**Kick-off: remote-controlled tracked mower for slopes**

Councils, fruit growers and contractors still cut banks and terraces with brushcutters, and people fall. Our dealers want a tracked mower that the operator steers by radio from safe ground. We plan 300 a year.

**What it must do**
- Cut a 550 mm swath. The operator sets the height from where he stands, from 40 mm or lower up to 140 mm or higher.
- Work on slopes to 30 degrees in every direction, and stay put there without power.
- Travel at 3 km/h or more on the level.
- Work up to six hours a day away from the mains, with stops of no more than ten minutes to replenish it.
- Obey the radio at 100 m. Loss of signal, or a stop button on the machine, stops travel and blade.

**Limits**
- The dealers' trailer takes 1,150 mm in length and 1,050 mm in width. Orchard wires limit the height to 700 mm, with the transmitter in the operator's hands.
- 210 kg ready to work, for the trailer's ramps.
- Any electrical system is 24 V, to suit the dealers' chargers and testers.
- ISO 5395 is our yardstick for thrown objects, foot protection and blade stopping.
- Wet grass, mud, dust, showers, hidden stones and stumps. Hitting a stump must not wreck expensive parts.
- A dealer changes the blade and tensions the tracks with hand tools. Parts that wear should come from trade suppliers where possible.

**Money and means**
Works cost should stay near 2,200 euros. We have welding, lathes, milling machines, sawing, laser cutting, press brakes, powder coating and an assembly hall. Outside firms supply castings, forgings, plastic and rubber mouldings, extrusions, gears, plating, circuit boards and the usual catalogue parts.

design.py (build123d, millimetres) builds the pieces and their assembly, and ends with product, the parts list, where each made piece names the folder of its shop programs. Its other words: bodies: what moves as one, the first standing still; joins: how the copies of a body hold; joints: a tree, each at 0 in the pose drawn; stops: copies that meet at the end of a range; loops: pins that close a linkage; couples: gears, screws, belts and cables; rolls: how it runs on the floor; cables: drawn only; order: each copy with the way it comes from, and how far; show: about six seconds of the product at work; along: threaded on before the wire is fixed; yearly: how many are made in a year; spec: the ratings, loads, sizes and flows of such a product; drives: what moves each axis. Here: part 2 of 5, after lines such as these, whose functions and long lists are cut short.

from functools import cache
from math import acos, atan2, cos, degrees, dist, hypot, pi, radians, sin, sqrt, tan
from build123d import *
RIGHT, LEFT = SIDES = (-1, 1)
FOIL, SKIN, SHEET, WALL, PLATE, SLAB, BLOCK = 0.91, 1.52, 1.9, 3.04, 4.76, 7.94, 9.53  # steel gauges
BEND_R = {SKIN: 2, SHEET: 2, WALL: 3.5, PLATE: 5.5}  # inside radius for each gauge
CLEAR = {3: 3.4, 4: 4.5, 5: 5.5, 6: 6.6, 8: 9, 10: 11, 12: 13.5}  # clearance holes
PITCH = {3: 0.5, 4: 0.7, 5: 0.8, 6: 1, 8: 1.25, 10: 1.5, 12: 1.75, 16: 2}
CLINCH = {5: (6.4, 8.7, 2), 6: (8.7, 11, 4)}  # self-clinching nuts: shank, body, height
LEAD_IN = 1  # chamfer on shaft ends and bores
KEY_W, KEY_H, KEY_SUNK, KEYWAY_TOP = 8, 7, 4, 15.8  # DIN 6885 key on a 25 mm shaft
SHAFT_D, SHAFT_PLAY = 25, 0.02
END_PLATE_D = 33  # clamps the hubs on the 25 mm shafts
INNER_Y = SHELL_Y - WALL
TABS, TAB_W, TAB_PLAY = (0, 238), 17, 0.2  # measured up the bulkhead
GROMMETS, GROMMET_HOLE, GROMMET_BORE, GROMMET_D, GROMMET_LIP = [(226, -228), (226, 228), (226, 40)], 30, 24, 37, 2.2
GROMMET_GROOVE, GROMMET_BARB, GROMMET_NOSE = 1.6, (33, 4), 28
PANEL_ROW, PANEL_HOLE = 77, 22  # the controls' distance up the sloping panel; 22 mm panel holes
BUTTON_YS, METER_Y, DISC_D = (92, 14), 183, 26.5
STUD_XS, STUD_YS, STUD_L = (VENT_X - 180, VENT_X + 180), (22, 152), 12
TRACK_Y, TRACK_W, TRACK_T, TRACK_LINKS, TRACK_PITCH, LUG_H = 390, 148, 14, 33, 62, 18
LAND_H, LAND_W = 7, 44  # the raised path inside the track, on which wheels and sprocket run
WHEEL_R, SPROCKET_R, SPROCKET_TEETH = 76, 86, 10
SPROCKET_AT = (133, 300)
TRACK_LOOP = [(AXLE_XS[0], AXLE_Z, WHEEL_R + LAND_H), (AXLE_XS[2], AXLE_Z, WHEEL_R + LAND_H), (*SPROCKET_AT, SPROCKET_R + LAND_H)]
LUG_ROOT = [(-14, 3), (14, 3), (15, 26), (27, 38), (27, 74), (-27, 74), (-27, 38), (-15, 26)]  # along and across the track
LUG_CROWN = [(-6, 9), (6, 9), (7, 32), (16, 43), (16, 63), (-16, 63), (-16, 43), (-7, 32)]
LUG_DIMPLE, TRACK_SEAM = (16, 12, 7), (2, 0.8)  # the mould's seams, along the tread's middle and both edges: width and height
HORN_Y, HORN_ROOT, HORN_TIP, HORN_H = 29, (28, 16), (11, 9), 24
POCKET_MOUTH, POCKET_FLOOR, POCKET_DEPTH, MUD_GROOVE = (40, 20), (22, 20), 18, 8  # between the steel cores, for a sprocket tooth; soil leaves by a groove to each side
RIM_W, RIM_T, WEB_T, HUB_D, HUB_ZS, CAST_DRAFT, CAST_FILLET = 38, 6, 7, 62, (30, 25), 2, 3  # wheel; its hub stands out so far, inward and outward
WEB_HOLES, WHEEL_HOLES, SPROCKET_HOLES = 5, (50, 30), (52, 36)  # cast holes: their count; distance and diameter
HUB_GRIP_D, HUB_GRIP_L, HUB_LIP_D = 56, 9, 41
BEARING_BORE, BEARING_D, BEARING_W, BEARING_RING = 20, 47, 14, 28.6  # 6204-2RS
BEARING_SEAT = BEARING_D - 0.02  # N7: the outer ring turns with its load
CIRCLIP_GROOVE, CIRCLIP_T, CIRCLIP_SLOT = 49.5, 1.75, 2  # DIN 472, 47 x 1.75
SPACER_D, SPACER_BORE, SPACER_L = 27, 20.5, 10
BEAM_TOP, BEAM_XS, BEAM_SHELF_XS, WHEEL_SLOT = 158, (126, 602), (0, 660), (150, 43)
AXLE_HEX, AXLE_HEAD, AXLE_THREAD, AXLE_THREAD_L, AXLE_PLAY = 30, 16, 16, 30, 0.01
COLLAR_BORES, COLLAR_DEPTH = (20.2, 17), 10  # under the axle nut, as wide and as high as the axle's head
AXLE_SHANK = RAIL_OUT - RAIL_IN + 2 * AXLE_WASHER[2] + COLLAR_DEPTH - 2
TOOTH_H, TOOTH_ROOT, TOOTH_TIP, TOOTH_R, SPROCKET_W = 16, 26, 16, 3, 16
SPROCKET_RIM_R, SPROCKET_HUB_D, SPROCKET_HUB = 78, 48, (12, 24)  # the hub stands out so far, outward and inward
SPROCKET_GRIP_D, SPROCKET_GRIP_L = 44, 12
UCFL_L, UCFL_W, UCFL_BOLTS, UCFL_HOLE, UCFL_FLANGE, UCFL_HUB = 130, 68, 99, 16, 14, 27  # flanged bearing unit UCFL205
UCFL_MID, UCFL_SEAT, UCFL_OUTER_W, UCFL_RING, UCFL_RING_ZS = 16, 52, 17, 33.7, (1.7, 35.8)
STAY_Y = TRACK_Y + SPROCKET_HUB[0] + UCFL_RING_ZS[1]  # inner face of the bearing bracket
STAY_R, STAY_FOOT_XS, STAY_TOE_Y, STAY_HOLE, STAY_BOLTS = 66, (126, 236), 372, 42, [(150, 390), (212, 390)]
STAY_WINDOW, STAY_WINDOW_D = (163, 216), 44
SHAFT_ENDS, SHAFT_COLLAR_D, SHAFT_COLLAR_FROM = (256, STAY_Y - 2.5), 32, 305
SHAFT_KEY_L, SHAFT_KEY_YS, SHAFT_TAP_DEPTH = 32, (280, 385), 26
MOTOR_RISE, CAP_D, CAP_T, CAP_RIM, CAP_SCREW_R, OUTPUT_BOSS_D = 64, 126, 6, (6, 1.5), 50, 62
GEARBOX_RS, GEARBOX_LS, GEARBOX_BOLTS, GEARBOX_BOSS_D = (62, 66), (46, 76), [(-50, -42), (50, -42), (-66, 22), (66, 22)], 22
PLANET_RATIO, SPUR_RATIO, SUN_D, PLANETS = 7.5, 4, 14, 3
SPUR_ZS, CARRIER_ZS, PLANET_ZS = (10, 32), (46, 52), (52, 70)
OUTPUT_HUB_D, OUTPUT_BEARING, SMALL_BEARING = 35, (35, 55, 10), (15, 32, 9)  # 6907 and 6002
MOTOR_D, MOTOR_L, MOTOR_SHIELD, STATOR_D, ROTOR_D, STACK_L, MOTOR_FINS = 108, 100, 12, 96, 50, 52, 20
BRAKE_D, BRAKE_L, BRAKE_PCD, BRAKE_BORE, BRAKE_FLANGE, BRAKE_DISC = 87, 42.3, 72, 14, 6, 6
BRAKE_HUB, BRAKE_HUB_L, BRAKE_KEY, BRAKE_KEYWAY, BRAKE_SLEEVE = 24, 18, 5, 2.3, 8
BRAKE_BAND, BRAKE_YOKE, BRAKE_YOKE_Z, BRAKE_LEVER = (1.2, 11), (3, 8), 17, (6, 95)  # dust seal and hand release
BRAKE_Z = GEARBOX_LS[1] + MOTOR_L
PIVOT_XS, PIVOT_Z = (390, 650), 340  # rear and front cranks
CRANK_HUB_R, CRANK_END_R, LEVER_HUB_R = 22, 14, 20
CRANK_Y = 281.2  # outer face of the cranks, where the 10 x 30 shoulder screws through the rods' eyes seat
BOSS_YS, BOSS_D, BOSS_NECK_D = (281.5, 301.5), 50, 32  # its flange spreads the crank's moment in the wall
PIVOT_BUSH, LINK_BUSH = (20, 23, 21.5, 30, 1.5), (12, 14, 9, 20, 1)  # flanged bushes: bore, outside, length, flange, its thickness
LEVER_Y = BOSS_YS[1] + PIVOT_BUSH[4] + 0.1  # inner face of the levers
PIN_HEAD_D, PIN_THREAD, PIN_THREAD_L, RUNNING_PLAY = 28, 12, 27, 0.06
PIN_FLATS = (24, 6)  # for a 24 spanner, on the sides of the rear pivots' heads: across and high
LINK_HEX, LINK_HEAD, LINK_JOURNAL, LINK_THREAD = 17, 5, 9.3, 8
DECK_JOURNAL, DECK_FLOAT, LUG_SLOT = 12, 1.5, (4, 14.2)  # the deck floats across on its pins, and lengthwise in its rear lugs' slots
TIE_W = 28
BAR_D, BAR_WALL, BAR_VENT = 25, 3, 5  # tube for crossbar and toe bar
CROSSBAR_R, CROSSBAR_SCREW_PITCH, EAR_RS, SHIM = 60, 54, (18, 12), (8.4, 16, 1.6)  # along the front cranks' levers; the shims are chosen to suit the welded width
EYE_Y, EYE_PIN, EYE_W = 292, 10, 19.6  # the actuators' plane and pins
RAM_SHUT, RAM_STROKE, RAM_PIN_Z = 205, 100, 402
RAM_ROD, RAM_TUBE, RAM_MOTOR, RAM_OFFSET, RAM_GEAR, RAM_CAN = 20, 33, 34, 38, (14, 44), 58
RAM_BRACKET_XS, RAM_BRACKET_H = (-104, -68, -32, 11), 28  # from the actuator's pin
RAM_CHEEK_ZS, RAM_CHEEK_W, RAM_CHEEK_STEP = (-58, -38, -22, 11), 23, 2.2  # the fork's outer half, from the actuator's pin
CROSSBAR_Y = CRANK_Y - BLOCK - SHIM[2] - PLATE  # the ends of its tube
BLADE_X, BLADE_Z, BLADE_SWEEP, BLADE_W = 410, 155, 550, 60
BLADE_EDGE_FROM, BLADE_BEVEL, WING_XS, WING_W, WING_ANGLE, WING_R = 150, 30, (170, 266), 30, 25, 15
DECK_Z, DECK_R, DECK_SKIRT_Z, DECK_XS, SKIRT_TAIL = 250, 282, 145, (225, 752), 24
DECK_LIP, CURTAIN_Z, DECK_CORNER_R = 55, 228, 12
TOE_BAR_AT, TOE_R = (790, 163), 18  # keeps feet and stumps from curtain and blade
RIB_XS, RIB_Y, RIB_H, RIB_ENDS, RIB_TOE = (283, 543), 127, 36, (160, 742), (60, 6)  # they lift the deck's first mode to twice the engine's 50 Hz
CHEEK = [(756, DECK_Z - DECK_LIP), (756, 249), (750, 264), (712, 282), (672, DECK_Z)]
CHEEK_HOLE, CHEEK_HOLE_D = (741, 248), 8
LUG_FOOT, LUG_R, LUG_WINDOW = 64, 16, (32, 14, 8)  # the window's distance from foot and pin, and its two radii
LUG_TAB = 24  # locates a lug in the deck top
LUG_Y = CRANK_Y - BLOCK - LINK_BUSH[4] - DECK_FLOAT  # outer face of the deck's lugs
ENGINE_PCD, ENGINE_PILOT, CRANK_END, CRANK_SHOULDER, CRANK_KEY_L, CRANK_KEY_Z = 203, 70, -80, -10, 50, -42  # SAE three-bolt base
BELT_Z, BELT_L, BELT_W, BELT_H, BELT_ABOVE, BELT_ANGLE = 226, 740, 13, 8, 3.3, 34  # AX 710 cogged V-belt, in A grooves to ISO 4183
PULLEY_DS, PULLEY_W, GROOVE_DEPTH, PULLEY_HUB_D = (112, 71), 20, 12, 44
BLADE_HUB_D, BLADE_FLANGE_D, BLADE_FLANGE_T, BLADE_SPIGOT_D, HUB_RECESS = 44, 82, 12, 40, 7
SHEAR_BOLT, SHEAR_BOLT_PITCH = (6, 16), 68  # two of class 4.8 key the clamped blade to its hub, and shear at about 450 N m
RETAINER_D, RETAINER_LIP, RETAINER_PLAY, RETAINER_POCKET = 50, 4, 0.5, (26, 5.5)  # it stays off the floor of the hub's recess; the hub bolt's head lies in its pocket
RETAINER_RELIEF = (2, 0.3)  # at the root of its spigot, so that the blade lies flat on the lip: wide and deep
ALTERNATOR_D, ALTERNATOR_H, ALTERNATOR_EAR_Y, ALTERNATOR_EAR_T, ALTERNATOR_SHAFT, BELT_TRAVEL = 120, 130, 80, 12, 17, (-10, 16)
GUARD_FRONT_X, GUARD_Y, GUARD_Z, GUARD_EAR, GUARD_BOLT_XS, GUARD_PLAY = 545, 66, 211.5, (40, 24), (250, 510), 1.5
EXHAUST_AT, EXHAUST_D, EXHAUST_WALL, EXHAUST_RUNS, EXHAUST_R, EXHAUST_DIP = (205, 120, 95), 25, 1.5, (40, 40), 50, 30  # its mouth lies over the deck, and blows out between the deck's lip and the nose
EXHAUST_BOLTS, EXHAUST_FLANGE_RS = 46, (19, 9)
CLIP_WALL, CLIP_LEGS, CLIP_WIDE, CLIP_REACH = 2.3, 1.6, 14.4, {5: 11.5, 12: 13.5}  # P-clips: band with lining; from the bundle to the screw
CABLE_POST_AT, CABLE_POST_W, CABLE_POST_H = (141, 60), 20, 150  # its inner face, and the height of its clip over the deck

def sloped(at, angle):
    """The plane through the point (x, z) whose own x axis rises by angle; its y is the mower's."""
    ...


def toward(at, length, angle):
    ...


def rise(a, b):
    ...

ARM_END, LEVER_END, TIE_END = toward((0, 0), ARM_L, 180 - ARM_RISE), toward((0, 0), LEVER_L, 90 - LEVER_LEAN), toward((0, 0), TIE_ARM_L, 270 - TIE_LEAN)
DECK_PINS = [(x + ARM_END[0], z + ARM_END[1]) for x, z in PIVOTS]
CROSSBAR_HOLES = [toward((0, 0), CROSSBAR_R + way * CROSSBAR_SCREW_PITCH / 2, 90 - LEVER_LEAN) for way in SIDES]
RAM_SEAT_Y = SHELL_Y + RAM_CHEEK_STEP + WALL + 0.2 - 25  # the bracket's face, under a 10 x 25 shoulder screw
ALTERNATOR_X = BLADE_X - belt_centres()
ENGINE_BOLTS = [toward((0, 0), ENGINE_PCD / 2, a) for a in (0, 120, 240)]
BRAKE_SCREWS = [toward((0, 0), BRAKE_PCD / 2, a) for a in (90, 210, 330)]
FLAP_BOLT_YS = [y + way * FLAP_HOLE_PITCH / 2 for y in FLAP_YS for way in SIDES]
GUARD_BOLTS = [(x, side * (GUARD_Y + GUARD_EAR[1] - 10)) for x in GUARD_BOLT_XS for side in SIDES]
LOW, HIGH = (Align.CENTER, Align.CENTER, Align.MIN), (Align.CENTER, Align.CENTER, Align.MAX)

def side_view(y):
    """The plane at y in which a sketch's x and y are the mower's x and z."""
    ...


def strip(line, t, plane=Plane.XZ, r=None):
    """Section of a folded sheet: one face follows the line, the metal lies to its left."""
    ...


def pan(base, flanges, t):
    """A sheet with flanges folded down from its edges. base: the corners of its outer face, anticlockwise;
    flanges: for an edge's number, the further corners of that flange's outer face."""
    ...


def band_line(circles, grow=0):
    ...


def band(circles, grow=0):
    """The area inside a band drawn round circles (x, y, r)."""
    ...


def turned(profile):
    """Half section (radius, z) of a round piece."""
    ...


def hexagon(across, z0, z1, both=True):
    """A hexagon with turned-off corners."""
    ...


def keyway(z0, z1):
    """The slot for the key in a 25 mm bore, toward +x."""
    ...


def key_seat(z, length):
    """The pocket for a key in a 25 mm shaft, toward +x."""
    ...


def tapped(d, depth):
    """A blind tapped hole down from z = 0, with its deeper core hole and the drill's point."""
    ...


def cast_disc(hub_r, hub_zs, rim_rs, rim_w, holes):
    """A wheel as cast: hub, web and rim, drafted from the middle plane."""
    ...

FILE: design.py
def make_wheel():
    """The bearings go in from +z, against the lip."""
    (back, end), seat, bore, groove = HUB_ZS, BEARING_W + SPACER_L / 2, BEARING_SEAT / 2, CIRCLIP_GROOVE / 2
    with BuildPart() as wheel:
        add(cast_disc(HUB_D / 2, HUB_ZS, (WHEEL_R - RIM_T, WHEEL_R + 2), RIM_W, WHEEL_HOLES))
        Cylinder(WHEEL_R, 2 * back, mode=Mode.INTERSECT)
        revolve(turned([(HUB_GRIP_D / 2, -back), (HUB_D, -back), (HUB_D, HUB_GRIP_L - back), (HUB_GRIP_D / 2, HUB_GRIP_L - back)]), Axis.Z, mode=Mode.SUBTRACT)
        revolve(turned([(0, -back), (HUB_LIP_D / 2, -back), (HUB_LIP_D / 2, -seat), (bore, -seat), (bore, seat), (groove, seat), (groove, seat + CIRCLIP_SLOT),
                        (bore, seat + CIRCLIP_SLOT), (bore, end - LEAD_IN), (bore + LEAD_IN, end), (0, end)]), Axis.Z, mode=Mode.SUBTRACT)
    return wheel.part


def sprocket_casting(stock):
    """With its teeth, drafted from the middle plane; the stock lies on the hub's faces."""
    root, tip, (out, inward) = sqrt(SPROCKET_R ** 2 - (TOOTH_ROOT / 2) ** 2), SPROCKET_R + TOOTH_H + 2, SPROCKET_HUB
    with BuildPart() as casting:
        with BuildSketch() as outline:
            Circle(SPROCKET_R)
            with PolarLocations(0, SPROCKET_TEETH):
                Polygon((root, -TOOTH_ROOT / 2), (tip, -TOOTH_TIP / 2), (tip, TOOTH_TIP / 2), (root, TOOTH_ROOT / 2), align=None)
            fillet(outline.vertices().filter_by(lambda v: hypot(v.X, v.Y) < SPROCKET_R + 1), TOOTH_R)
        extrude(amount=SPROCKET_W / 2 + 1, both=True, taper=CAST_DRAFT)
        Cylinder(SPROCKET_HUB_D, 3 * inward)
        add(cast_disc(SPROCKET_HUB_D / 2, (inward + stock, out + stock), (SPROCKET_RIM_R, tip + 2), SPROCKET_W, SPROCKET_HOLES), mode=Mode.INTERSECT)
    return casting.part


def make_sprocket():
    """+z points away from the mower."""
    out, inward = SPROCKET_HUB
    bore = SHAFT_D / 2
    with BuildPart() as sprocket:
        add(sprocket_casting(0))
        Cylinder(SPROCKET_R + TOOTH_H, 3 * inward, mode=Mode.INTERSECT)
        revolve(turned([(SPROCKET_GRIP_D / 2, -inward), (SPROCKET_HUB_D, -inward), (SPROCKET_HUB_D, SPROCKET_GRIP_L - inward), (SPROCKET_GRIP_D / 2, SPROCKET_GRIP_L - inward)]), Axis.Z, mode=Mode.SUBTRACT)
        revolve(turned([(0, -inward), (bore + LEAD_IN, -inward), (bore, LEAD_IN - inward), (bore, out), (0, out)]), Axis.Z, mode=Mode.SUBTRACT)
        add(keyway(-inward, out), mode=Mode.SUBTRACT)
    return sprocket.part


def stud_profile(d, shank, thread, length):
    """Outline of a pin below its head: a plain shank, then a thread with its relief, from the tip up."""
    tip, root, relief = -shank - length, thread / 2 - 0.75 * PITCH[thread], 1.6 * PITCH[thread]
    return [(0, tip), (root, tip), (thread / 2, tip + thread / 2 - root), (thread / 2, -shank - relief), (root, -shank - relief), (root, -shank),
            (d / 2 - LEAD_IN / 2, -shank), (d / 2, LEAD_IN / 2 - shank), (d / 2, 0), (0, 0)]


AXLE_STUD = (BEARING_BORE - AXLE_PLAY, AXLE_SHANK, AXLE_THREAD, AXLE_THREAD_L)
PIVOT_STUD = (PIVOT_BUSH[0] - RUNNING_PLAY, LEVER_Y - CRANK_Y, PIN_THREAD, PIN_THREAD_L)
LINK_STUD, DECK_STUD = ((LINK_BUSH[0] - RUNNING_PLAY, journal, LINK_THREAD, BLOCK) for journal in (LINK_JOURNAL, DECK_JOURNAL))


def make_axle():
    with BuildPart() as axle:
        with BuildSketch():
            RegularPolygon(AXLE_HEX / 2, 6, major_radius=False)
        extrude(amount=AXLE_HEAD)
        revolve(turned(stud_profile(*AXLE_STUD)), Axis.Z)
    return axle.part


def make_axle_collar():
    """The axle's shank enters it at z = 0; the inner tensioner pushes on its side."""
    (wide, narrow), r, edge = (d / 2 for d in COLLAR_BORES), AXLE_HEX / 2, LEAD_IN / 2
    with BuildPart() as sleeve:
        revolve(turned([(wide + edge, 0), (r, 0), (r, AXLE_HEAD), (narrow, AXLE_HEAD), (narrow, COLLAR_DEPTH), (wide, COLLAR_DEPTH), (wide, edge)]), Axis.Z)
    return sleeve.part


def make_wheel_spacer():
    with BuildPart() as spacer:
        Cylinder(SPACER_D / 2, SPACER_L)
        chamfer(spacer.edges().filter_by(GeomType.CIRCLE), 0.3)
        Hole(SPACER_BORE / 2)
    return spacer.part


def make_drive_shaft():
    """z is the distance from the mower's middle."""
    (start, end), r, collar = SHAFT_ENDS, (SHAFT_D - SHAFT_PLAY) / 2, SHAFT_COLLAR_D / 2
    shoulder = TRACK_Y - SPROCKET_HUB[1]
    with BuildPart() as shaft:
        revolve(turned([(0, start), (r - LEAD_IN, start), (r, start + LEAD_IN), (r, SHAFT_COLLAR_FROM), (collar, SHAFT_COLLAR_FROM), (collar, shoulder),
                        (r, shoulder), (r, end - LEAD_IN), (r - LEAD_IN, end), (0, end)]), Axis.Z)
        for y in SHAFT_KEY_YS:
            add(key_seat(y, SHAFT_KEY_L), mode=Mode.SUBTRACT)
        with Locations((0, 0, end)):
            add(tapped(10, SHAFT_TAP_DEPTH), mode=Mode.SUBTRACT)
    return shaft.part


def make_end_plate():
    with BuildPart() as plate:
        with BuildSketch():
            Circle(END_PLATE_D / 2)
            Circle(CLEAR[10] / 2, mode=Mode.SUBTRACT)
        extrude(amount=PLATE)
    return plate.part


def make_left_stay():
    """A-shaped bracket that carries the sprocket's outer bearing."""
    (x0, x1), knee = STAY_FOOT_XS, BEAM_TOP + 2 * PLATE + BEND_R[PLATE]
    tangent = lambda p, way: toward(SPROCKET_AT, STAY_R, rise(SPROCKET_AT, p) + way * degrees(acos(STAY_R / dist(SPROCKET_AT, p))))
    with BuildPart() as stay:
        extrude(strip([(STAY_TOE_Y, BEAM_TOP), (STAY_Y + PLATE, BEAM_TOP), (STAY_Y + PLATE, knee)], PLATE, Plane.YZ.offset(x0)), x1 - x0, (1, 0, 0))
        with BuildSketch(side_view(STAY_Y + PLATE)):
            Polygon((x0, knee), (x1, knee), tangent((x1, knee), 1), tangent((x0, knee), -1), align=None)
            with Locations(SPROCKET_AT):
                Circle(STAY_R)
                Circle(STAY_HOLE / 2, mode=Mode.SUBTRACT)
                with GridLocations(UCFL_BOLTS, 0, 2, 1):
                    Circle(CLEAR[12] / 2, mode=Mode.SUBTRACT)
            with Locations(STAY_WINDOW):
                Circle(STAY_WINDOW_D / 2, mode=Mode.SUBTRACT)
        extrude(amount=PLATE)
        with Locations([(x, y, BEAM_TOP + PLATE) for x, y in STAY_BOLTS]):
            Hole(CLEAR[8] / 2, PLATE)
    return stay.part


def make_right_stay():
    with BuildPart() as stay:
        add(mirror(make_left_stay(), Plane.XZ, mode=Mode.PRIVATE))
    return stay.part


# ================================================================ deck lift
def make_pivot_boss():
    """z is the distance from the mower's middle."""
    (start, end), bore = BOSS_YS, PIVOT_BUSH[1] / 2
    with BuildPart() as boss:
        revolve(turned([(bore, start), (BOSS_D / 2, start), (BOSS_D / 2, INNER_Y), (BOSS_NECK_D / 2, INNER_Y), (BOSS_NECK_D / 2, end - LEAD_IN / 2),
                        (BOSS_NECK_D / 2 - LEAD_IN / 2, end), (bore + LEAD_IN / 2, end), (bore, end - LEAD_IN / 2)]), Axis.Z)
    return boss.part


def make_lever_pin():
    with BuildPart() as pin:
        Cylinder(PIN_HEAD_D / 2, SLAB, align=LOW)
        revolve(turned(stud_profile(*PIVOT_STUD)), Axis.Z)
    return pin.part


def make_pivot_pin():
    """No lever holds it while its lock nut is tightened, so its head has two flats."""
    across, high = PIN_FLATS
    with BuildPart() as pin:
        add(make_lever_pin())
        with Locations((0, 0, SLAB)), GridLocations(across + PIN_HEAD_D, 0, 2, 1):
            Box(PIN_HEAD_D, PIN_HEAD_D, high, align=HIGH, mode=Mode.SUBTRACT)
    return pin.part


def hexagon_pin(sizes):
    with BuildPart() as pin:
        with BuildSketch():
            RegularPolygon(LINK_HEX / 2, 6, major_radius=False)
        extrude(amount=LINK_HEAD)
        revolve(turned(stud_profile(*sizes)), Axis.Z)
    return pin.part


def make_link_pin():
    return hexagon_pin(LINK_STUD)


def make_deck_pin():
    return hexagon_pin(DECK_STUD)


def crank(ends):
    with BuildPart() as plate:
        with BuildSketch(Plane.XZ) as outline:
            for end in ends:
                add(band([(0, 0, CRANK_HUB_R), (*end, CRANK_END_R)]))
            Circle(PIN_THREAD / 2 + 0.1, mode=Mode.SUBTRACT)
            with Locations(ARM_END, TIE_END):
                Circle(LINK_THREAD / 2, mode=Mode.SUBTRACT)  # tapped for the link pins
            if LEVER_END in ends:
                with Locations(LEVER_END, *CROSSBAR_HOLES):
                    Circle(8 / 2, mode=Mode.SUBTRACT)  # tapped M8
        extrude(amount=BLOCK / 2, both=True)
    return plate.part


def make_front_crank():
    return crank([ARM_END, TIE_END, LEVER_END])


def make_rear_crank():
    return crank([ARM_END, TIE_END])


def make_lever():
    with BuildPart() as lever:
        with BuildSketch(Plane.XZ):
            add(band([(0, 0, LEVER_HUB_R), (*LEVER_END, CRANK_END_R)]))
            Circle(PIN_HEAD_D / 2 + 0.1, mode=Mode.SUBTRACT)
            with Locations(LEVER_END):
                Circle(EYE_PIN / 2 + 0.05, mode=Mode.SUBTRACT)
        extrude(amount=SLAB / 2, both=True)
    return lever.part


def make_tie_rod():
    span = PIVOT_XS[1] - PIVOT_XS[0]
    with BuildPart() as rod:
        with BuildSketch(Plane.XZ):
            SlotCenterToCenter(span, TIE_W)
            with GridLocations(span, 0, 2, 1):
                Circle(LINK_BUSH[1] / 2, mode=Mode.SUBTRACT)
        extrude(amount=SLAB / 2, both=True)
    return rod.part


def round_tube(half):
    with BuildPart() as tube:
        with BuildSketch(Plane.XZ):
            Circle(BAR_D / 2)
            Circle(BAR_D / 2 - BAR_WALL, mode=Mode.SUBTRACT)
        extrude(amount=half, both=True)
    return tube.part


def make_crossbar():
    """A torque tube: it keeps the two actuators in step, and bears the whole push of one against the other."""
    return round_tube(CROSSBAR_Y)


def make_crossbar_ear():
    with BuildPart() as ear:
        with BuildSketch(Plane.XZ):
            for way in SIDES:
                add(band([(0, 0, EAR_RS[0]), (way * CROSSBAR_SCREW_PITCH / 2, 0, EAR_RS[1])]))
            Circle(BAR_VENT / 2, mode=Mode.SUBTRACT)
            with GridLocations(CROSSBAR_SCREW_PITCH, 0, 2, 1):
                Circle(CLEAR[8] / 2, mode=Mode.SUBTRACT)
        extrude(amount=PLATE / 2, both=True)
    return ear.part


def make_actuator_bracket():
    """Its foot lies on the side plate at z = 0; the actuator's pin is the z axis."""
    foot, knee, ankle, tip = RAM_BRACKET_XS
    step = RAM_SEAT_Y - INNER_Y
    with BuildPart() as bracket:
        extrude(strip([(tip, step), (ankle, step), (knee, 0), (foot, 0)], PLATE), RAM_BRACKET_H / 2, both=True)
        chamfer(bracket.edges().filter_by(Axis.Z).group_by(Axis.X)[-1], 7)
        Hole(8.1 / 2, 2 * RAM_BRACKET_H)
    return bracket.part


def make_actuator_cheek():
    """Its foot lies on the outside of the side plate at z = 0; the actuator's pin is the z axis, and x points up. It is welded on with a jig pin through it and the bracket."""
    foot, knee, ankle, tip = RAM_CHEEK_ZS
    with BuildPart() as cheek:
        extrude(strip([(foot, 0), (knee, 0), (ankle, RAM_CHEEK_STEP), (tip, RAM_CHEEK_STEP)], WALL), RAM_CHEEK_W / 2, both=True)
        chamfer(cheek.edges().filter_by(Axis.Z).group_by(Axis.X)[-1], 6.5)
        Hole(EYE_PIN / 2 + 0.15, RAM_CHEEK_W)
    return cheek.part


# ================================================================ deck
def make_deck_top():
    (rear, front), under, travel = DECK_XS, DECK_Z - WALL, BELT_TRAVEL[1] - BELT_TRAVEL[0]
    with BuildPart() as top:
        extrude(strip([(front, DECK_Z - DECK_LIP), (front, DECK_Z), (BLADE_X, DECK_Z)], WALL), DECK_R, both=True)
        with BuildSketch(Plane.XY.offset(under)) as plan:
            with Locations((BLADE_X, 0)):
                Circle(DECK_R + WALL + 3)
                Rectangle(BLADE_X - rear, 2 * DECK_R, align=(Align.MAX, Align.CENTER))
                Rectangle(2 * BLADE_X, 2 * DECK_R, align=(Align.MAX, Align.CENTER), mode=Mode.INTERSECT)
            fillet(plan.vertices().filter_by(lambda v: v.X < rear + 1), DECK_CORNER_R)
        extrude(amount=WALL)
        with BuildSketch(Plane.XY.offset(under)):
            with Locations((BLADE_X, 0)):
                Circle(ENGINE_PILOT / 2 + 0.2)
                with Locations(ENGINE_BOLTS):
                    Circle(CLEAR[10] / 2)
            with Locations((ALTERNATOR_X + sum(BELT_TRAVEL) / 2, 0)):
                SlotCenterToCenter(travel, PULLEY_DS[1] + 12)
                with GridLocations(0, 2 * ALTERNATOR_EAR_Y, 1, 2):
                    SlotCenterToCenter(travel, CLEAR[8])
            with Locations(GUARD_BOLTS):
                Circle(CLINCH[6][0] / 2)
            with Locations([(x, side * (LUG_Y - SLAB / 2)) for x, _ in DECK_PINS for side in SIDES]):
                Rectangle(LUG_TAB + TAB_PLAY, SLAB + TAB_PLAY)
        extrude(amount=WALL, mode=Mode.SUBTRACT)
        with Locations(sloped((front, CURTAIN_Z), -90)), Locations([(0, y) for y in FLAP_BOLT_YS]):
            Hole(CLINCH[6][0] / 2, WALL)
    return top.part


def make_deck_skirt():
    """About the blade's axis."""
    with BuildPart() as skirt:
        with BuildSketch(Plane.XY.offset(DECK_SKIRT_Z)):
            for r, mode in ((DECK_R + WALL, Mode.ADD), (DECK_R, Mode.SUBTRACT)):
                with Locations((DECK_R / 2, 0)):
                    SlotCenterToCenter(DECK_R, 2 * r, mode=mode)
            with Locations((SKIRT_TAIL, 0)):
                Rectangle(2 * DECK_R, 3 * DECK_R, align=(Align.MAX, Align.CENTER), mode=Mode.INTERSECT)
        extrude(amount=DECK_Z - WALL - DECK_SKIRT_Z)
    return skirt.part


def make_deck_cheek():
    start, toe = BLADE_X + SKIRT_TAIL, TOE_BAR_AT[0] + TOE_R
    with BuildPart() as cheek:
        with BuildSketch(Plane.XZ) as outline:
            Polygon((start, DECK_Z), (start, DECK_SKIRT_Z), (toe, DECK_SKIRT_Z), (toe, TOE_BAR_AT[1] + TOE_R), *CHEEK, align=None)
            fillet(outline.vertices().filter_by(lambda v: v.X > start + 1), 8)
            for at, d in ((CHEEK_HOLE, CHEEK_HOLE_D), (TOE_BAR_AT, BAR_VENT)):
                with Locations(at):
                    Circle(d / 2, mode=Mode.SUBTRACT)
        extrude(amount=WALL / 2, both=True)
    return cheek.part


def make_toe_bar():
    return round_tube(DECK_R)


def make_cross_rib():
    """Stands on z = 0, from lug to lug; the long ribs drop into its slots."""
    with BuildPart() as rib:
        with BuildSketch(Plane.YZ) as outline:
            Rectangle(2 * (LUG_Y - SLAB), RIB_H, align=(Align.CENTER, Align.MIN))
            chamfer(outline.vertices().group_by(Axis.Y)[0], 5)  # room for the lugs' welds
            with Locations([(side * RIB_Y, RIB_H) for side in SIDES]):
                Rectangle(WALL + TAB_PLAY, RIB_H, mode=Mode.SUBTRACT)
        extrude(amount=WALL / 2, both=True)
    return rib.part


def make_long_rib():
    (rear, front), (run, toe) = RIB_ENDS, RIB_TOE
    with BuildPart() as rib:
        with BuildSketch(Plane.XZ):
            Polygon((rear, 0), (front, 0), (front, toe), (front - run, RIB_H), (rear + run, RIB_H), (rear, toe), align=None)
            with Locations([(x, 0) for x in RIB_XS]):
                Rectangle(WALL + TAB_PLAY, RIB_H, mode=Mode.SUBTRACT)
        extrude(amount=WALL / 2, both=True)
    return rib.part


def lift_lug(slotted):
    """About its pin."""
    foot = DECK_Z - DECK_PINS[0][1]
    lean = rise((0, 0), (LUG_FOOT / 2, foot)) + degrees(acos(LUG_R / hypot(LUG_FOOT / 2, foot)))
    with BuildPart() as lug:
        with BuildSketch(Plane.XZ):
            Polygon((-LUG_FOOT / 2, foot), (LUG_FOOT / 2, foot), toward((0, 0), LUG_R, lean), toward((0, 0), LUG_R, 180 - lean), align=None)
            Circle(LUG_R)
            with Locations((0, foot)):
                Rectangle(LUG_TAB, 2 * WALL)
            if slotted:
                SlotCenterToCenter(*LUG_SLOT, mode=Mode.SUBTRACT)
            else:
                Circle(LINK_BUSH[1] / 2, mode=Mode.SUBTRACT)
            add(band([(0, foot + LUG_WINDOW[0], LUG_WINDOW[1]), (0, -LUG_WINDOW[0], LUG_WINDOW[2])]), mode=Mode.SUBTRACT)
        extrude(amount=SLAB / 2, both=True)
    return lug.part


def make_deck_lug():
    return lift_lug(False)


def make_slotted_lug():
    return lift_lug(True)


def make_cable_post():
    """About the screw of the clip that holds the deck's leads."""
    with BuildPart() as post:
        with BuildSketch(Plane.XZ):
            Rectangle(CABLE_POST_W, CABLE_POST_H, align=(Align.CENTER, Align.MAX))
            Circle(CABLE_POST_W / 2)
            Circle(5 / 2, mode=Mode.SUBTRACT)  # tapped M5
        extrude(amount=SLAB / 2, both=True)
    return post.part


def make_belt_guard():
    """A pan round belt and pulleys. Its walls reach the deck top, the skirt closes its tail, and the engine's pulley covers the hole that passes the blade hub."""
    under, r = DECK_Z - WALL, DECK_R - GUARD_PLAY
    tail, ear_z, ear_y = BLADE_X - sqrt(r ** 2 - GUARD_Y ** 2), under - SKIN, GUARD_Y + GUARD_EAR[1]
    floor = [(tail, GUARD_Y, GUARD_Z), (GUARD_FRONT_X, GUARD_Y, GUARD_Z), (GUARD_FRONT_X, -GUARD_Y, GUARD_Z), (tail, -GUARD_Y, GUARD_Z)]
    top = [(x, y, under - 0.4) for x, y, _ in floor]
    with BuildPart() as guard:
        add(pan(floor, {i: top[i:i + 2] for i in range(3)}, SKIN))
        with BuildSketch(Plane.XY.offset(GUARD_Z)), Locations((BLADE_X, 0)):
            Circle(r)
            Rectangle(2 * r, 2 * (GUARD_Y - SKIN - BEND_R[SKIN]), align=(Align.MAX, Align.CENTER), mode=Mode.INTERSECT)
            Rectangle(2 * (BLADE_X - tail), 2 * GUARD_Y, mode=Mode.SUBTRACT)
        extrude(amount=SKIN)
        for x in GUARD_BOLT_XS:
            with Locations((x, 0, ear_z - 4)):
                Box(GUARD_EAR[0] + 2 * SKIN, 2 * ear_y, 2 * WALL, align=LOW, mode=Mode.SUBTRACT)  # bend reliefs
            for side in SIDES:
                ear = [(side * GUARD_Y, ear_z - 4), (side * GUARD_Y, ear_z), (side * ear_y, ear_z)]
                extrude(strip(ear[::side], SKIN, Plane.YZ.offset(x)), GUARD_EAR[0] / 2, both=True)
        with Locations((BLADE_X, 0, GUARD_Z + SKIN)):
            Hole(BLADE_FLANGE_D / 2 + GUARD_PLAY, SKIN)
        with Locations([(x, y, under) for x, y in GUARD_BOLTS]):
            Hole(CLEAR[6] / 2, SKIN)
    return guard.part


def pulley_rim(pitch_d):
    """Outline of a V-pulley's rim about z = 0, from its lower face to its upper."""
    top, floor = pitch_d / 2 + BELT_ABOVE, BELT_W / 2 - GROOVE_DEPTH * tan(radians(BELT_ANGLE / 2))
    return [(top, -PULLEY_W / 2), (top, -BELT_W / 2), (top - GROOVE_DEPTH, -floor), (top - GROOVE_DEPTH, floor), (top, BELT_W / 2), (top, PULLEY_W / 2)]


PULLEY_TOP = DECK_Z + CRANK_SHOULDER - BELT_Z  # the hub's face against the crankshaft's shoulder
BLADE_HUB_L = BELT_Z - PULLEY_W / 2 - BLADE_Z - PLATE


def make_engine_pulley():
    bore = SHAFT_D / 2
    with BuildPart() as pulley:
        revolve(turned([(bore, -PULLEY_W / 2), *pulley_rim(PULLEY_DS[0]), (PULLEY_HUB_D / 2, PULLEY_W / 2), (PULLEY_HUB_D / 2, PULLEY_TOP),
                        (bore + LEAD_IN / 2, PULLEY_TOP), (bore, PULLEY_TOP - LEAD_IN / 2)]), Axis.Z)
        add(keyway(-PULLEY_W / 2, PULLEY_TOP), mode=Mode.SUBTRACT)
    return pulley.part


def make_blade_hub():
    """The blade lies against z = 0; the retainer enters the recess."""
    bore, recess, edge = SHAFT_D / 2, BLADE_SPIGOT_D / 2, LEAD_IN / 2
    with BuildPart() as hub:
        revolve(turned([(bore, HUB_RECESS), (recess, HUB_RECESS), (recess, edge), (recess + edge, 0), (BLADE_FLANGE_D / 2, 0), (BLADE_FLANGE_D / 2, BLADE_FLANGE_T),
                        (BLADE_HUB_D / 2, BLADE_FLANGE_T), (BLADE_HUB_D / 2, BLADE_HUB_L), (bore + edge, BLADE_HUB_L), (bore, BLADE_HUB_L - edge)]), Axis.Z)
        add(keyway(0, BLADE_HUB_L), mode=Mode.SUBTRACT)
        with GridLocations(SHEAR_BOLT_PITCH, 0, 2, 1):
            Hole(SHEAR_BOLT[0] / 2, BLADE_FLANGE_T)  # tapped
    return hub.part


def make_blade_retainer():
    """A cup that centres the blade, whose underside is z = 0, and clamps it to the hub. When the shear bolts go, the blade slips on it."""
    spigot, edge, (pocket, floor) = BLADE_SPIGOT_D / 2 - 0.05, LEAD_IN / 2, RETAINER_POCKET
    foot, top, (wide, deep) = -RETAINER_LIP, PLATE + HUB_RECESS - RETAINER_PLAY, RETAINER_RELIEF
    with BuildPart() as cup:
        revolve(turned([(pocket / 2, foot), (RETAINER_D / 2, foot), (RETAINER_D / 2, 0), (spigot - deep, 0), (spigot - deep, wide), (spigot, wide),
                        (spigot, top - edge), (spigot - edge, top), (CLEAR[10] / 2, top), (CLEAR[10] / 2, floor), (pocket / 2, floor)]), Axis.Z)
    return cup.part


BLADE_TIP = round(sqrt(BLADE_SWEEP ** 2 - BLADE_W ** 2) / 2, 1)


def blade_blank():
    """Cut and bent, before its edges are ground. It turns clockwise, seen from above."""
    knee = (BLADE_W / 2 + 5, 0)
    with BuildPart() as blade:
        Box(2 * BLADE_TIP, BLADE_W, PLATE, align=LOW)
        wing = extrude(strip([(0, 0), knee, toward(knee, WING_W, WING_ANGLE)], PLATE, Plane.YZ.offset(WING_XS[0]), WING_R), WING_XS[1] - WING_XS[0], (1, 0, 0))
        add(wing.rotate(Axis.Z, 180))
        Hole(BLADE_SPIGOT_D / 2 + 0.1, PLATE)
        with GridLocations(SHEAR_BOLT_PITCH, 0, 2, 1):
            Hole(CLEAR[SHEAR_BOLT[0]] / 2, PLATE)
    return blade.part


def make_blade():
    with BuildPart() as blade:
        add(blade_blank())
        with BuildSketch(Plane.YZ.offset(BLADE_EDGE_FROM)):
            Polygon((-BLADE_W / 2, 0), (PLATE / tan(radians(BLADE_BEVEL)) - BLADE_W / 2, PLATE), (-BLADE_W / 2, PLATE), align=None)
        bevel = extrude(amount=BLADE_TIP - BLADE_EDGE_FROM, mode=Mode.SUBTRACT)
        add(bevel.rotate(Axis.Z, 180), mode=Mode.SUBTRACT)
    return blade.part

def exhaust_flange(bore, holes, t):
    """Across the pipe, which runs along x."""
    with BuildPart() as flange:
        with BuildSketch(Plane.YZ):
            for side in SIDES:
                add(band([(0, 0, EXHAUST_FLANGE_RS[0]), (side * EXHAUST_BOLTS / 2, 0, EXHAUST_FLANGE_RS[1])]))
            Circle(bore / 2, mode=Mode.SUBTRACT)
            with GridLocations(EXHAUST_BOLTS, 0, 2, 1):
                Circle(holes / 2, mode=Mode.SUBTRACT)
        extrude(amount=t)
    return flange.part


def make_exhaust_flange():
    return exhaust_flange(EXHAUST_D + 0.2, CLEAR[6], WALL)


def make_exhaust_pipe():
    with BuildPart() as pipe:
        with BuildLine(Plane.XZ) as path:
            straight = Line((0, 0), (EXHAUST_RUNS[0], 0))
            bend = JernArc(straight @ 1, straight % 1, EXHAUST_R, -EXHAUST_DIP)
            Line(bend @ 1, bend @ 1 + (bend % 1) * EXHAUST_RUNS[1])
        with BuildSketch(Plane.YZ):
            Circle(EXHAUST_D / 2)
            Circle(EXHAUST_D / 2 - EXHAUST_WALL, mode=Mode.SUBTRACT)
        sweep(path=path.wire())
    return pipe.part


# ================================================================ standard parts
HEXAGON = {4: 7, 5: 8, 6: 10, 8: 13, 10: 16, 12: 18, 16: 24}  # across flats
FLANGE_BOLT = {5: (8, 5.4, 11.8), 6: (10, 6.6, 14.2), 8: (13, 8.1, 18), 10: (15, 9.2, 22.3)}  # DIN 6921: flats, head, flange
FLANGE_NUT = {4: (7, 4.6, 10), 6: (10, 6, 14.2), 8: (13, 8, 17.9), 12: (18, 12, 26)}  # DIN 6923
LOCK_NUT = {12: (10.8, 14.4), 16: (14.8, 19.6)}  # ISO 7040: hexagon, whole height
SHOULDER_SCREW = {8: (6, 11, 2.5, 13, 5.5, 4), 10: (8, 13, 2.8, 16, 7, 5)}  # ISO 7379: thread, its length, neck, head, its height, key


def shank(d, length):
    return turned([(0, -length), (d / 2 - 0.6, -length), (d / 2, 0.6 - length), (d / 2, 0), (0, 0)])


def collar(across, d):
    return turned([(0, 0), (d / 2, 0), (d / 2, d / 14), (across / 2 - 0.2, d / 7), (0, d / 7)])


def make_hex_bolt(d, length):
    with BuildPart() as bolt:
        add(hexagon(HEXAGON[d], 0, {6: 4, 10: 6.4, 12: 7.5}[d]))
        revolve(shank(d, length), Axis.Z)
    return bolt.part


def make_flange_bolt(d, length):
    across, head, flange = FLANGE_BOLT[d]
    with BuildPart() as bolt:
        add(hexagon(across, 0, head, both=False))
        revolve(collar(across, flange), Axis.Z)
        revolve(shank(d, length), Axis.Z)
    return bolt.part


def make_socket_screw(d, length, head, tall, key, edge):
    with BuildPart() as screw:
        Cylinder(head / 2, tall, align=LOW)
        fillet(screw.edges().group_by(Axis.Z)[-1], edge)
        revolve(shank(d, length), Axis.Z)
        with BuildSketch(Plane.XY.offset(tall)):
            RegularPolygon(key / 2, 6, major_radius=False)
        extrude(amount=-0.55 * tall, mode=Mode.SUBTRACT)
    return screw.part


def make_shoulder_screw(d, length):
    thread, below, neck, head, tall, key = SHOULDER_SCREW[d]
    root = thread / 2 - 0.7 * PITCH[thread]
    with BuildPart() as screw:
        revolve(turned([(0, -below), (root, -below), (thread / 2, 0.7 * PITCH[thread] - below), (thread / 2, -neck), (root, -neck), (root, 0), (d / 2, 0), (d / 2, length),
                        (head / 2, length), (head / 2, length + tall - 0.5), (head / 2 - 0.5, length + tall), (0, length + tall)]), Axis.Z)
        with BuildSketch(Plane.XY.offset(length + tall)):
            RegularPolygon(key / 2, 6, major_radius=False)
        extrude(amount=-0.6 * tall, mode=Mode.SUBTRACT)
    return screw.part


def make_nut(d, tall):
    with BuildPart() as nut:
        add(hexagon(HEXAGON[d], 0, tall))
        Hole(d / 2)
    return nut.part


def make_flange_nut(d):
    across, tall, flange = FLANGE_NUT[d]
    with BuildPart() as nut:
        add(hexagon(across, 0, tall, both=False))
        revolve(collar(across, flange), Axis.Z)
        Hole(d / 2)
    return nut.part


def make_lock_nut(d):
    body, tall = LOCK_NUT[d]
    with BuildPart() as nut:
        add(hexagon(HEXAGON[d], 0, body))
        with Locations((0, 0, body)):
            Cone(0.47 * HEXAGON[d], 0.4 * HEXAGON[d], tall - body, align=LOW)
        Hole(d / 2)
    return nut.part


def make_ring(bore, d, tall):
    """Washer, standoff or bearing ring, standing on z = 0."""
    with BuildPart() as ring:
        Cylinder(d / 2, tall, align=LOW)
        Hole(bore / 2)
    return ring.part


def make_bearing_outer_ring():
    seal, race = BEARING_RING / 2 + 0.05, BEARING_D / 2 - 3.2
    with BuildPart() as ring:
        revolve(turned([(seal, 0.4), (race, 0.4), (race, 0), (BEARING_D / 2, 0), (BEARING_D / 2, BEARING_W), (race, BEARING_W), (race, BEARING_W - 0.4), (seal, BEARING_W - 0.4)]), Axis.Z)
    return ring.part


def make_clinch_nut(d):
    neck, body, tall = CLINCH[d]
    with BuildPart() as nut:
        Cylinder(body / 2, tall, align=LOW)
        Cylinder(neck / 2, 0.9, align=HIGH)
        Hole(d / 2)
    return nut.part


def make_weld_stud():
    with BuildPart() as stud:
        revolve(turned([(0, 0), (3.75, 0), (3.75, 0.8), (2.7, 0.8), (2.7, 2), (3, 2), (3, STUD_L - 0.5), (2.5, STUD_L), (0, STUD_L)]), Axis.Z)
    return stud.part


def make_key(length, wide=KEY_W, tall=KEY_H):
    with BuildPart() as key:
        with BuildSketch():
            SlotOverall(length, wide)
        extrude(amount=tall)
    return key.part


def make_circlip():
    outer, beam, gap = CIRCLIP_GROOVE / 2, 4.4, 7.3
    with BuildPart() as clip:
        with BuildSketch():
            Circle(outer)
            with Locations((0, -0.2 * beam)):
                Circle(outer - 0.8 * beam, mode=Mode.SUBTRACT)
            with Locations((0, 3.6 - outer)), GridLocations(gap + 5, 0, 2, 1):
                Circle(2.7)
                Circle(1.25, mode=Mode.SUBTRACT)
            Rectangle(gap, 2 * outer, align=(Align.CENTER, Align.MAX), mode=Mode.SUBTRACT)
        extrude(amount=CIRCLIP_T)
    return clip.part


def make_bush(bore, d, length, flange, t):
    with BuildPart() as bush:
        revolve(turned([(bore / 2, t - length), (d / 2 - 0.4, t - length), (d / 2, t - length + 0.8), (d / 2, 0), (flange / 2, 0), (flange / 2, t), (bore / 2, t)]), Axis.Z)
    return bush.part


def make_grommet():
    """Its tapered nose is pushed through the hole from +z."""
    bore, hole, (barb, deep) = GROMMET_BORE / 2, GROMMET_HOLE / 2, GROMMET_BARB
    with BuildPart() as grommet:
        revolve(turned([(bore, -GROMMET_GROOVE - deep), (GROMMET_NOSE / 2, -GROMMET_GROOVE - deep), (barb / 2, -GROMMET_GROOVE), (hole, -GROMMET_GROOVE), (hole, 0),
                        (GROMMET_D / 2, 0), (GROMMET_D / 2, GROMMET_LIP), (bore, GROMMET_LIP)]), Axis.Z)
        fillet(grommet.edges().group_by(Axis.Z)[-1], 0.4 * GROMMET_LIP)
    return grommet.part


def make_cable_clip(d):
    """Its screw is the z axis; the bundle runs along y, on the side of -x."""
    r = d / 2 + CLIP_WALL
    with BuildPart() as clip:
        with BuildSketch():
            Circle(6)
            Rectangle(CLIP_REACH[d], 12, align=(Align.MAX, Align.CENTER))
            Circle(5.3 / 2, mode=Mode.SUBTRACT)
        extrude(amount=CLIP_LEGS)
        with BuildSketch(Plane.XZ), Locations((-CLIP_REACH[d], r)):
            Circle(r - 0.1)
            Circle(d / 2, mode=Mode.SUBTRACT)
        extrude(amount=CLIP_WIDE / 2, both=True)
    return clip.part


def make_hole_plug():
    r, deep = PANEL_HOLE / 2, 9
    with BuildPart() as plug:
        revolve(turned([(0, 0), (r - 1.3, 0), (r - 1.3, -deep), (r - 0.5, -deep), (r + 0.5, -SKIN - 0.6), (r, -SKIN), (r, 0), (DISC_D / 2, 0), (DISC_D / 2, 0.8), (DISC_D / 2 - 0.75, 1.5), (0, 1.5)]), Axis.Z)
        with Locations((0, 0, -0.8)), PolarLocations(r, 6):
            Box(r, 2, deep, align=HIGH, mode=Mode.SUBTRACT)  # between its fingers
    return plug.part


# ================================================================ bought units: tracks and drives
def track_stations():
    """A place on the belt's inner face every half pitch, from a sprocket tooth on: x along the belt, z outward."""
    length, wrap = band_line(TRACK_LOOP).length, SPROCKET_R + LAND_H
    cord = (length - TRACK_LINKS * 2 * pi * wrap / SPROCKET_TEETH) / (2 * pi * (TRACK_LINKS / SPROCKET_TEETH - 1))  # depth of the steel cords
    line = band_line(TRACK_LOOP, cord)
    first = line.param_at_point(toward(SPROCKET_AT, wrap + cord, 108))
    turn = 1 if line.tangent_at(first).X < 0 else -1
    stations = []
    for k in range(2 * TRACK_LINKS):
        share = (first + k / (2 * TRACK_LINKS)) % 1
        at, way = line.position_at(share), line.tangent_at(share) * turn
        stations.append(Plane((at.X, 0, at.Y), (-way.X, 0, -way.Y), (way.Y, 0, -way.X)).offset(-cord).location)
    return stations


def make_track():
    """Rubber on steel cords and cores, with staggered lugs outside; inside, a raised land with the sprocket's pockets, between two rows of guide horns."""
    with BuildPart() as lug:
        with BuildSketch(Plane.XY.offset(TRACK_T - 5)):
            Polygon(*[(x, y - 0.5) for x, y in LUG_ROOT], align=None)
        with BuildSketch(Plane.XY.offset(TRACK_T + LUG_H)):
            Polygon(*LUG_CROWN, align=None)
        loft(ruled=True)
        with Locations((0, TRACK_W / 2 - LUG_DIMPLE[1] / 2 - 2, TRACK_T + LUG_H - LUG_DIMPLE[2])):
            Box(*LUG_DIMPLE, align=LOW, mode=Mode.SUBTRACT)
    with BuildPart() as horn:
        with BuildSketch(Plane.XY.offset(2)):
            Rectangle(*HORN_ROOT)
        with BuildSketch(Plane.XY.offset(-HORN_H)):
            Rectangle(*HORN_TIP)
        loft(ruled=True)
    with BuildPart() as pocket:
        for z, size in ((-2 * LAND_H, POCKET_MOUTH), (-LAND_H, POCKET_MOUTH), (POCKET_DEPTH - LAND_H, POCKET_FLOOR)):
            with BuildSketch(Plane.XY.offset(z)):
                Rectangle(*size)
        loft(ruled=True)
        with Locations((0, 0, -1)):
            Box(MUD_GROOVE, 2 * HORN_Y, 2 * LAND_H, align=HIGH)
    stations, (seam, proud) = track_stations(), TRACK_SEAM
    layers = [(0, TRACK_T, TRACK_W), (-LAND_H, 1, LAND_W), (1, TRACK_T + proud, seam), (TRACK_T / 2 - seam, TRACK_T / 2, TRACK_W + 2 * proud)]  # belt, land and seams
    with BuildPart() as track:
        for inside, outside, wide in layers:
            with BuildSketch(Plane.XZ):
                add(band(TRACK_LOOP, outside))
                add(band(TRACK_LOOP, inside), mode=Mode.SUBTRACT)
            extrude(amount=wide / 2, both=True)
        with Locations(stations[::2]):
            add(pocket.part, mode=Mode.SUBTRACT)
        with Locations([at * Rot(0, 0, 180 * k) for k, at in enumerate(stations)]):
            add(lug.part)
        with Locations([at * Pos(0, side * HORN_Y) for at in stations[1::2] for side in SIDES]):
            add(horn.part)
        split(bisect_by=Plane.XY)  # a lug that meets the ground is pressed flat
    return track.part


# The gear motor's parts: z runs along the output shaft, inward from the side plate; the motor lies at +y.
PINION_D = 2 * MOTOR_RISE / (SPUR_RATIO + 1)
RING_D = SUN_D * (PLANET_RATIO - 1)
OUTPUT_BEARING_ZS, SMALL_BEARING_ZS = (-1, 34), (0, 35, GEARBOX_LS[1] + 1, BRAKE_Z - 10)
STACK_Z = GEARBOX_LS[1] + MOTOR_L / 2


def make_gearbox_case():
    (low_r, high_r), (low_l, high_l) = GEARBOX_RS, GEARBOX_LS
    with BuildPart() as case:
        with BuildSketch():
            add(band([(0, 0, low_r), (0, MOTOR_RISE, high_r)]))
            with Locations(GEARBOX_BOLTS):
                Circle(GEARBOX_BOSS_D / 2)
        extrude(amount=low_l)
        Cylinder(OUTPUT_BOSS_D / 2, CAP_T, align=HIGH)
        with Locations((0, MOTOR_RISE)):
            Cylinder(RING_D / 2 + 10, high_l, align=LOW)
        with BuildSketch(Plane.XY.offset(SPUR_ZS[0] - 1)):
            add(band([(0, 0, low_r - 8), (0, MOTOR_RISE, high_r - 12)]))
        extrude(amount=SPUR_ZS[1] - SPUR_ZS[0] + 3, mode=Mode.SUBTRACT)
        with Locations((0, MOTOR_RISE)):
            Cylinder(SMALL_BEARING[1] / 2, high_l, align=LOW, mode=Mode.SUBTRACT)
        with Locations((0, MOTOR_RISE, low_l - 1)):
            Cylinder(RING_D / 2, high_l, align=LOW, mode=Mode.SUBTRACT)  # the ring gear
        with Locations([(0, 0, z) for z in OUTPUT_BEARING_ZS]):
            Cylinder(OUTPUT_BEARING[1] / 2, OUTPUT_BEARING[2], align=LOW, mode=Mode.SUBTRACT)
        Hole(OUTPUT_HUB_D / 2 + 0.3, low_l)  # lip seals
        with Locations([Pos(x, y) * Rot(180, 0, 0) for x, y in GEARBOX_BOLTS]):
            add(tapped(8, 20), mode=Mode.SUBTRACT)
    return case.part


def make_gearbox_cap():
    with BuildPart() as cap:
        with Locations((0, MOTOR_RISE)):
            Cylinder(CAP_D / 2, CAP_T, align=HIGH)
        chamfer(cap.edges().group_by(Axis.Z)[0], LEAD_IN)
        with Locations((0, MOTOR_RISE, -CAP_T)):
            Cylinder(CAP_D / 2 - CAP_RIM[0], CAP_RIM[1], align=LOW, mode=Mode.SUBTRACT)  # its face lies inside a raised rim
        Hole(OUTPUT_BOSS_D / 2)
        with Locations((0, MOTOR_RISE, CAP_RIM[1] - CAP_T)), PolarLocations(CAP_SCREW_R, 3, 90), Locations(Rot(180, 0, 0)):
            add(make_socket_screw(5, 3, 9.5, 2.75, 3, 2))
    return cap.part


def make_output_gear():
    with BuildPart() as gear:
        with Locations((0, 0, -CAP_T)):
            Cylinder(OUTPUT_HUB_D / 2, GEARBOX_LS[0] + CAP_T, align=LOW)
        with Locations((0, 0, SPUR_ZS[0] - 0.95)):
            Cylinder(OUTPUT_HUB_D / 2 + 3, OUTPUT_BEARING_ZS[1] - SPUR_ZS[0] + 0.9, align=LOW)  # shoulders for its bearings
        with Locations((0, 0, SPUR_ZS[0])):
            Cylinder(MOTOR_RISE - PINION_D / 2 - 0.3, SPUR_ZS[1] - SPUR_ZS[0], align=LOW)
        Hole(SHAFT_D / 2)
        add(keyway(-CAP_T, GEARBOX_LS[0]), mode=Mode.SUBTRACT)
    return gear.part


def make_planet_carrier():
    """With its three planets and the pinion of the spur stage; about its own axis."""
    with BuildPart() as carrier:
        with Locations((0, 0, 1)):
            Cylinder(SMALL_BEARING[0] / 2, CARRIER_ZS[0], align=LOW)
        for r, (low, high) in ((PINION_D / 2, SPUR_ZS), (RING_D / 2 - 4, CARRIER_ZS)):
            with Locations((0, 0, low)):
                Cylinder(r, high - low, align=LOW)
        with Locations((0, 0, PLANET_ZS[0])), PolarLocations((RING_D + SUN_D) / 4, PLANETS):
            Cylinder((RING_D - SUN_D) / 4 - 0.3, PLANET_ZS[1] - PLANET_ZS[0], align=LOW)
    return carrier.part


def make_motor_rotor():
    with BuildPart() as rotor:
        sun, shaft, tail = SUN_D / 2, SMALL_BEARING[0] / 2, BRAKE_BORE / 2
        low, high, end = STACK_Z - STACK_L / 2, STACK_Z + STACK_L / 2, BRAKE_Z + BRAKE_L - 12
        revolve(turned([(0, PLANET_ZS[0] + 1), (sun, PLANET_ZS[0] + 1), (sun, PLANET_ZS[1] + 2), (shaft, PLANET_ZS[1] + 2), (shaft, low), (ROTOR_D / 2, low), (ROTOR_D / 2, high),
                        (shaft, high), (shaft, BRAKE_Z - 1), (tail, BRAKE_Z - 1), (tail, end), (0, end)]), Axis.Z)
        with Locations((tail, 0, BRAKE_Z + BRAKE_FLANGE + BRAKE_HUB_L / 2)):
            Box(2 * BRAKE_KEYWAY - 0.6, BRAKE_KEY, BRAKE_HUB_L - 4)  # its key, for the brake's hub
    return rotor.part


def make_motor_stator():
    with BuildPart() as stator:
        with Locations((0, 0, STACK_Z)):
            Cylinder(STATOR_D / 2, STACK_L)
            with PolarLocations((STATOR_D + ROTOR_D) / 4 - 1, 12):
                Box(15, 12, STACK_L + 16)  # coils
            Hole(ROTOR_D / 2 + 0.5)
    return stator.part


def make_motor_frame():
    start = GEARBOX_LS[1]
    with BuildPart() as frame:
        with BuildSketch(Plane.XY.offset(start)):
            Circle(MOTOR_D / 2)
            with PolarLocations(MOTOR_D / 2, MOTOR_FINS):
                Circle(3, mode=Mode.SUBTRACT)  # cooling flutes
        extrude(amount=MOTOR_L)
        with Locations((0, MOTOR_D / 2 + 4, STACK_Z + 20)):
            Box(44, 22, 44)  # terminal box, with the plugs for phases and Hall sensors
        with Locations((0, 0, STACK_Z)):
            Cylinder(STATOR_D / 2, MOTOR_L - 2 * MOTOR_SHIELD, mode=Mode.SUBTRACT)
        with Locations([(0, 0, z) for z in SMALL_BEARING_ZS[2:]]):
            Cylinder(SMALL_BEARING[1] / 2, SMALL_BEARING[2], align=LOW, mode=Mode.SUBTRACT)
        Hole(SMALL_BEARING[0] / 2 + 0.5, BRAKE_Z)
        with Locations([(x, y, BRAKE_Z) for x, y in BRAKE_SCREWS]):
            Hole(4 / 2, 10)  # tapped M4
    return frame.part


def make_brake_body():
    with BuildPart() as body:
        Cylinder(BRAKE_D / 2, BRAKE_L, align=LOW)
        chamfer(body.edges().group_by(Axis.Z)[-1], 0.8)
        with Locations((0, 0, BRAKE_FLANGE)):
            Cylinder(BRAKE_D / 2, BRAKE_DISC + 0.15, align=LOW, mode=Mode.SUBTRACT)
        with Locations(BRAKE_SCREWS):
            Cylinder(BRAKE_SLEEVE / 2, BRAKE_L, align=LOW)  # sleeves
            Hole(4.3 / 2, BRAKE_L)
        Hole(BRAKE_HUB / 2 + 0.5, BRAKE_L - 3)  # capped at the tail
    return body.part


def make_brake_seal():
    """A rubber band over the gap in which the disc runs."""
    with BuildPart() as seal:
        with Locations((0, 0, BRAKE_FLANGE + (BRAKE_DISC - BRAKE_BAND[1]) / 2)):
            add(make_ring(BRAKE_D, BRAKE_D + 2 * BRAKE_BAND[0], BRAKE_BAND[1]))
    return seal.part


def make_brake_lever():
    """Yoke and handle of the hand release, drawn at rest"""
    (t, wide), (d, long) = BRAKE_YOKE, BRAKE_LEVER
    with BuildPart() as lever:
        with BuildSketch(Plane.XY.offset(BRAKE_YOKE_Z)):
            Circle(BRAKE_D / 2 + t)
            Circle(BRAKE_D / 2, mode=Mode.SUBTRACT)
            Rectangle(2 * BRAKE_D, BRAKE_D, align=(Align.CENTER, Align.MIN), mode=Mode.INTERSECT)
        extrude(amount=wide)
        with Locations(Pos(0, long, BRAKE_YOKE_Z + wide / 2) * Rot(90, 0, 0)):
            Cylinder(d / 2, long - BRAKE_D / 2 - 1, align=LOW)
            Cylinder(d, 3 * d, align=LOW)  # grip
    return lever.part


def make_brake_disc():
    with BuildPart() as disc:
        with Locations((0, 0, BRAKE_FLANGE)):
            Cylinder((BRAKE_PCD - BRAKE_SLEEVE) / 2 - 1, BRAKE_DISC, align=LOW)
            Cylinder(BRAKE_HUB / 2, BRAKE_HUB_L, align=LOW)
        Hole(BRAKE_BORE / 2, BRAKE_L)
        with Locations((BRAKE_BORE / 2, 0)):
            Box(2 * BRAKE_KEYWAY, BRAKE_KEY, BRAKE_L, align=LOW, mode=Mode.SUBTRACT)
    return disc.part


def make_flange_bearing_housing():
    end = (UCFL_L - UCFL_BOLTS) / 2
    with BuildPart() as housing:
        with BuildSketch():
            for side in SIDES:
                add(band([(0, 0, UCFL_W / 2), (side * UCFL_BOLTS / 2, 0, end)]))
        extrude(amount=UCFL_FLANGE)
        with Locations((0, 0, UCFL_FLANGE)):
            Cone(UCFL_W / 2 - 2, 0.46 * UCFL_W, UCFL_HUB - UCFL_FLANGE, align=LOW)
        with Locations((0, 0, UCFL_MID)):
            Sphere(UCFL_SEAT / 2 + 0.05, mode=Mode.SUBTRACT)
        Cylinder(0.43 * UCFL_W, 0.7 * UCFL_FLANGE, mode=Mode.SUBTRACT)
        with GridLocations(UCFL_BOLTS, 0, 2, 1):
            Hole(UCFL_HOLE / 2, UCFL_HUB)
    return housing.part


def make_flange_bearing_outer_ring():
    with BuildPart() as ring:
        with Locations((0, 0, UCFL_MID)):
            Sphere(UCFL_SEAT / 2)
            Cylinder(UCFL_SEAT, UCFL_OUTER_W, mode=Mode.INTERSECT)
            Hole(UCFL_RING / 2 + 0.05)
    return ring.part


def make_flange_bearing_inner_ring():
    with BuildPart() as ring:
        with Locations((0, 0, UCFL_RING_ZS[0])):
            add(make_ring(SHAFT_D, UCFL_RING, UCFL_RING_ZS[1] - UCFL_RING_ZS[0]))
    return ring.part


# The actuator's parts: x runs from the rear pin along the rod, which is drawn fully in; the motor lies above.
RAM_NOSE, RAM_NUT = RAM_SHUT - 17, (RAM_GEAR[1] + 2, RAM_GEAR[1] + 14)
RAM_WALL, RAM_SPIGOT, RAM_PINION, RAM_WHEEL, RAM_TEETH_W = 3, 12, 15, 34, 10  # gear case


def along_x(profile):
    """A round body about the x axis, from its half section (radius, x)."""
    with BuildPart() as body:
        with BuildSketch():
            Polygon(*[(x, r) for r, x in profile][::-1], align=None)
        revolve(axis=Axis.X)
    return body.part


def make_actuator_housing():
    bore, room = RAM_ROD / 2 + 0.1, RAM_TUBE / 2 - 2.5
    with BuildPart() as housing:
        with BuildSketch(Plane.YZ.offset(RAM_GEAR[0])):
            with Locations((0, RAM_OFFSET / 2)):
                SlotCenterToCenter(RAM_OFFSET, RAM_MOTOR + 10, rotation=90)
        extrude(amount=RAM_GEAR[1] - RAM_GEAR[0])
        fillet(housing.edges().group_by(Axis.X)[0] + housing.edges().group_by(Axis.X)[-1], 2.5)
        with BuildSketch(Plane.YZ.offset(RAM_GEAR[1] - RAM_WALL)):
            with Locations((0, RAM_OFFSET / 2)):
                SlotCenterToCenter(RAM_OFFSET, RAM_MOTOR + 10 - 2 * RAM_WALL, rotation=90)
            Circle(RAM_WHEEL / 2, mode=Mode.SUBTRACT)  # the lead screw's gear
            idler = RAM_OFFSET - (RAM_WHEEL + RAM_PINION) / 2
            with Locations((0, (RAM_WHEEL + idler) / 2)):
                Circle(idler / 2 - 0.2, mode=Mode.SUBTRACT)
        extrude(amount=-RAM_TEETH_W - 2, mode=Mode.SUBTRACT)
        with Locations(Pos(RAM_GEAR[1], 0, RAM_OFFSET) * Rot(0, 90, 0)):
            Hole(RAM_SPIGOT / 2, RAM_WALL)
        with BuildSketch(Plane.XZ):
            Circle(RAM_ROD / 2)
            Rectangle(RAM_GEAR[0], RAM_ROD, align=(Align.MIN, Align.CENTER))
            Circle(EYE_PIN / 2 + 0.1, mode=Mode.SUBTRACT)
        extrude(amount=EYE_W / 2, both=True)
        add(along_x([(0, RAM_GEAR[1]), (RAM_TUBE / 2, RAM_GEAR[1]), (RAM_TUBE / 2, RAM_NOSE - 14), (RAM_TUBE / 2 + 1.5, RAM_NOSE - 14), (RAM_TUBE / 2 + 1.5, RAM_NOSE), (bore, RAM_NOSE),
                     (bore, RAM_NUT[1] + RAM_STROKE), (room, RAM_NUT[1] + RAM_STROKE), (room, RAM_NUT[0]), (5, RAM_NUT[0]), (5, RAM_NOSE - 20), (0, RAM_NOSE - 20)]))  # tube and lead screw
    return housing.part


def make_actuator_motor():
    with BuildPart() as motor:
        with Locations(Pos(RAM_GEAR[1], 0, RAM_OFFSET) * Rot(0, 90, 0)):
            Cylinder(RAM_MOTOR / 2, RAM_CAN, align=LOW)
            Cylinder(RAM_SPIGOT / 2, RAM_WALL, align=HIGH)
            with Locations((0, 0, -RAM_WALL)):
                Cylinder(RAM_PINION / 2, RAM_TEETH_W, align=HIGH)
        fillet(motor.edges().group_by(Axis.X)[-1], 3)
    return motor.part


def make_actuator_rod():
    nut, end = RAM_TUBE / 2 - 2.6, RAM_SHUT + RAM_ROD / 2
    with BuildPart() as rod:
        add(along_x([(5.1, RAM_NUT[0]), (nut, RAM_NUT[0]), (nut, RAM_NUT[1]), (RAM_ROD / 2, RAM_NUT[1]), (RAM_ROD / 2, end - 2), (RAM_ROD / 2 - 2, end), (0, end), (0, RAM_NOSE), (5.1, RAM_NOSE)]))
        with Locations(Plane.XZ), Locations((RAM_SHUT, 0)):
            Hole(EYE_PIN / 2 + 0.1, RAM_ROD)
    return rod.part
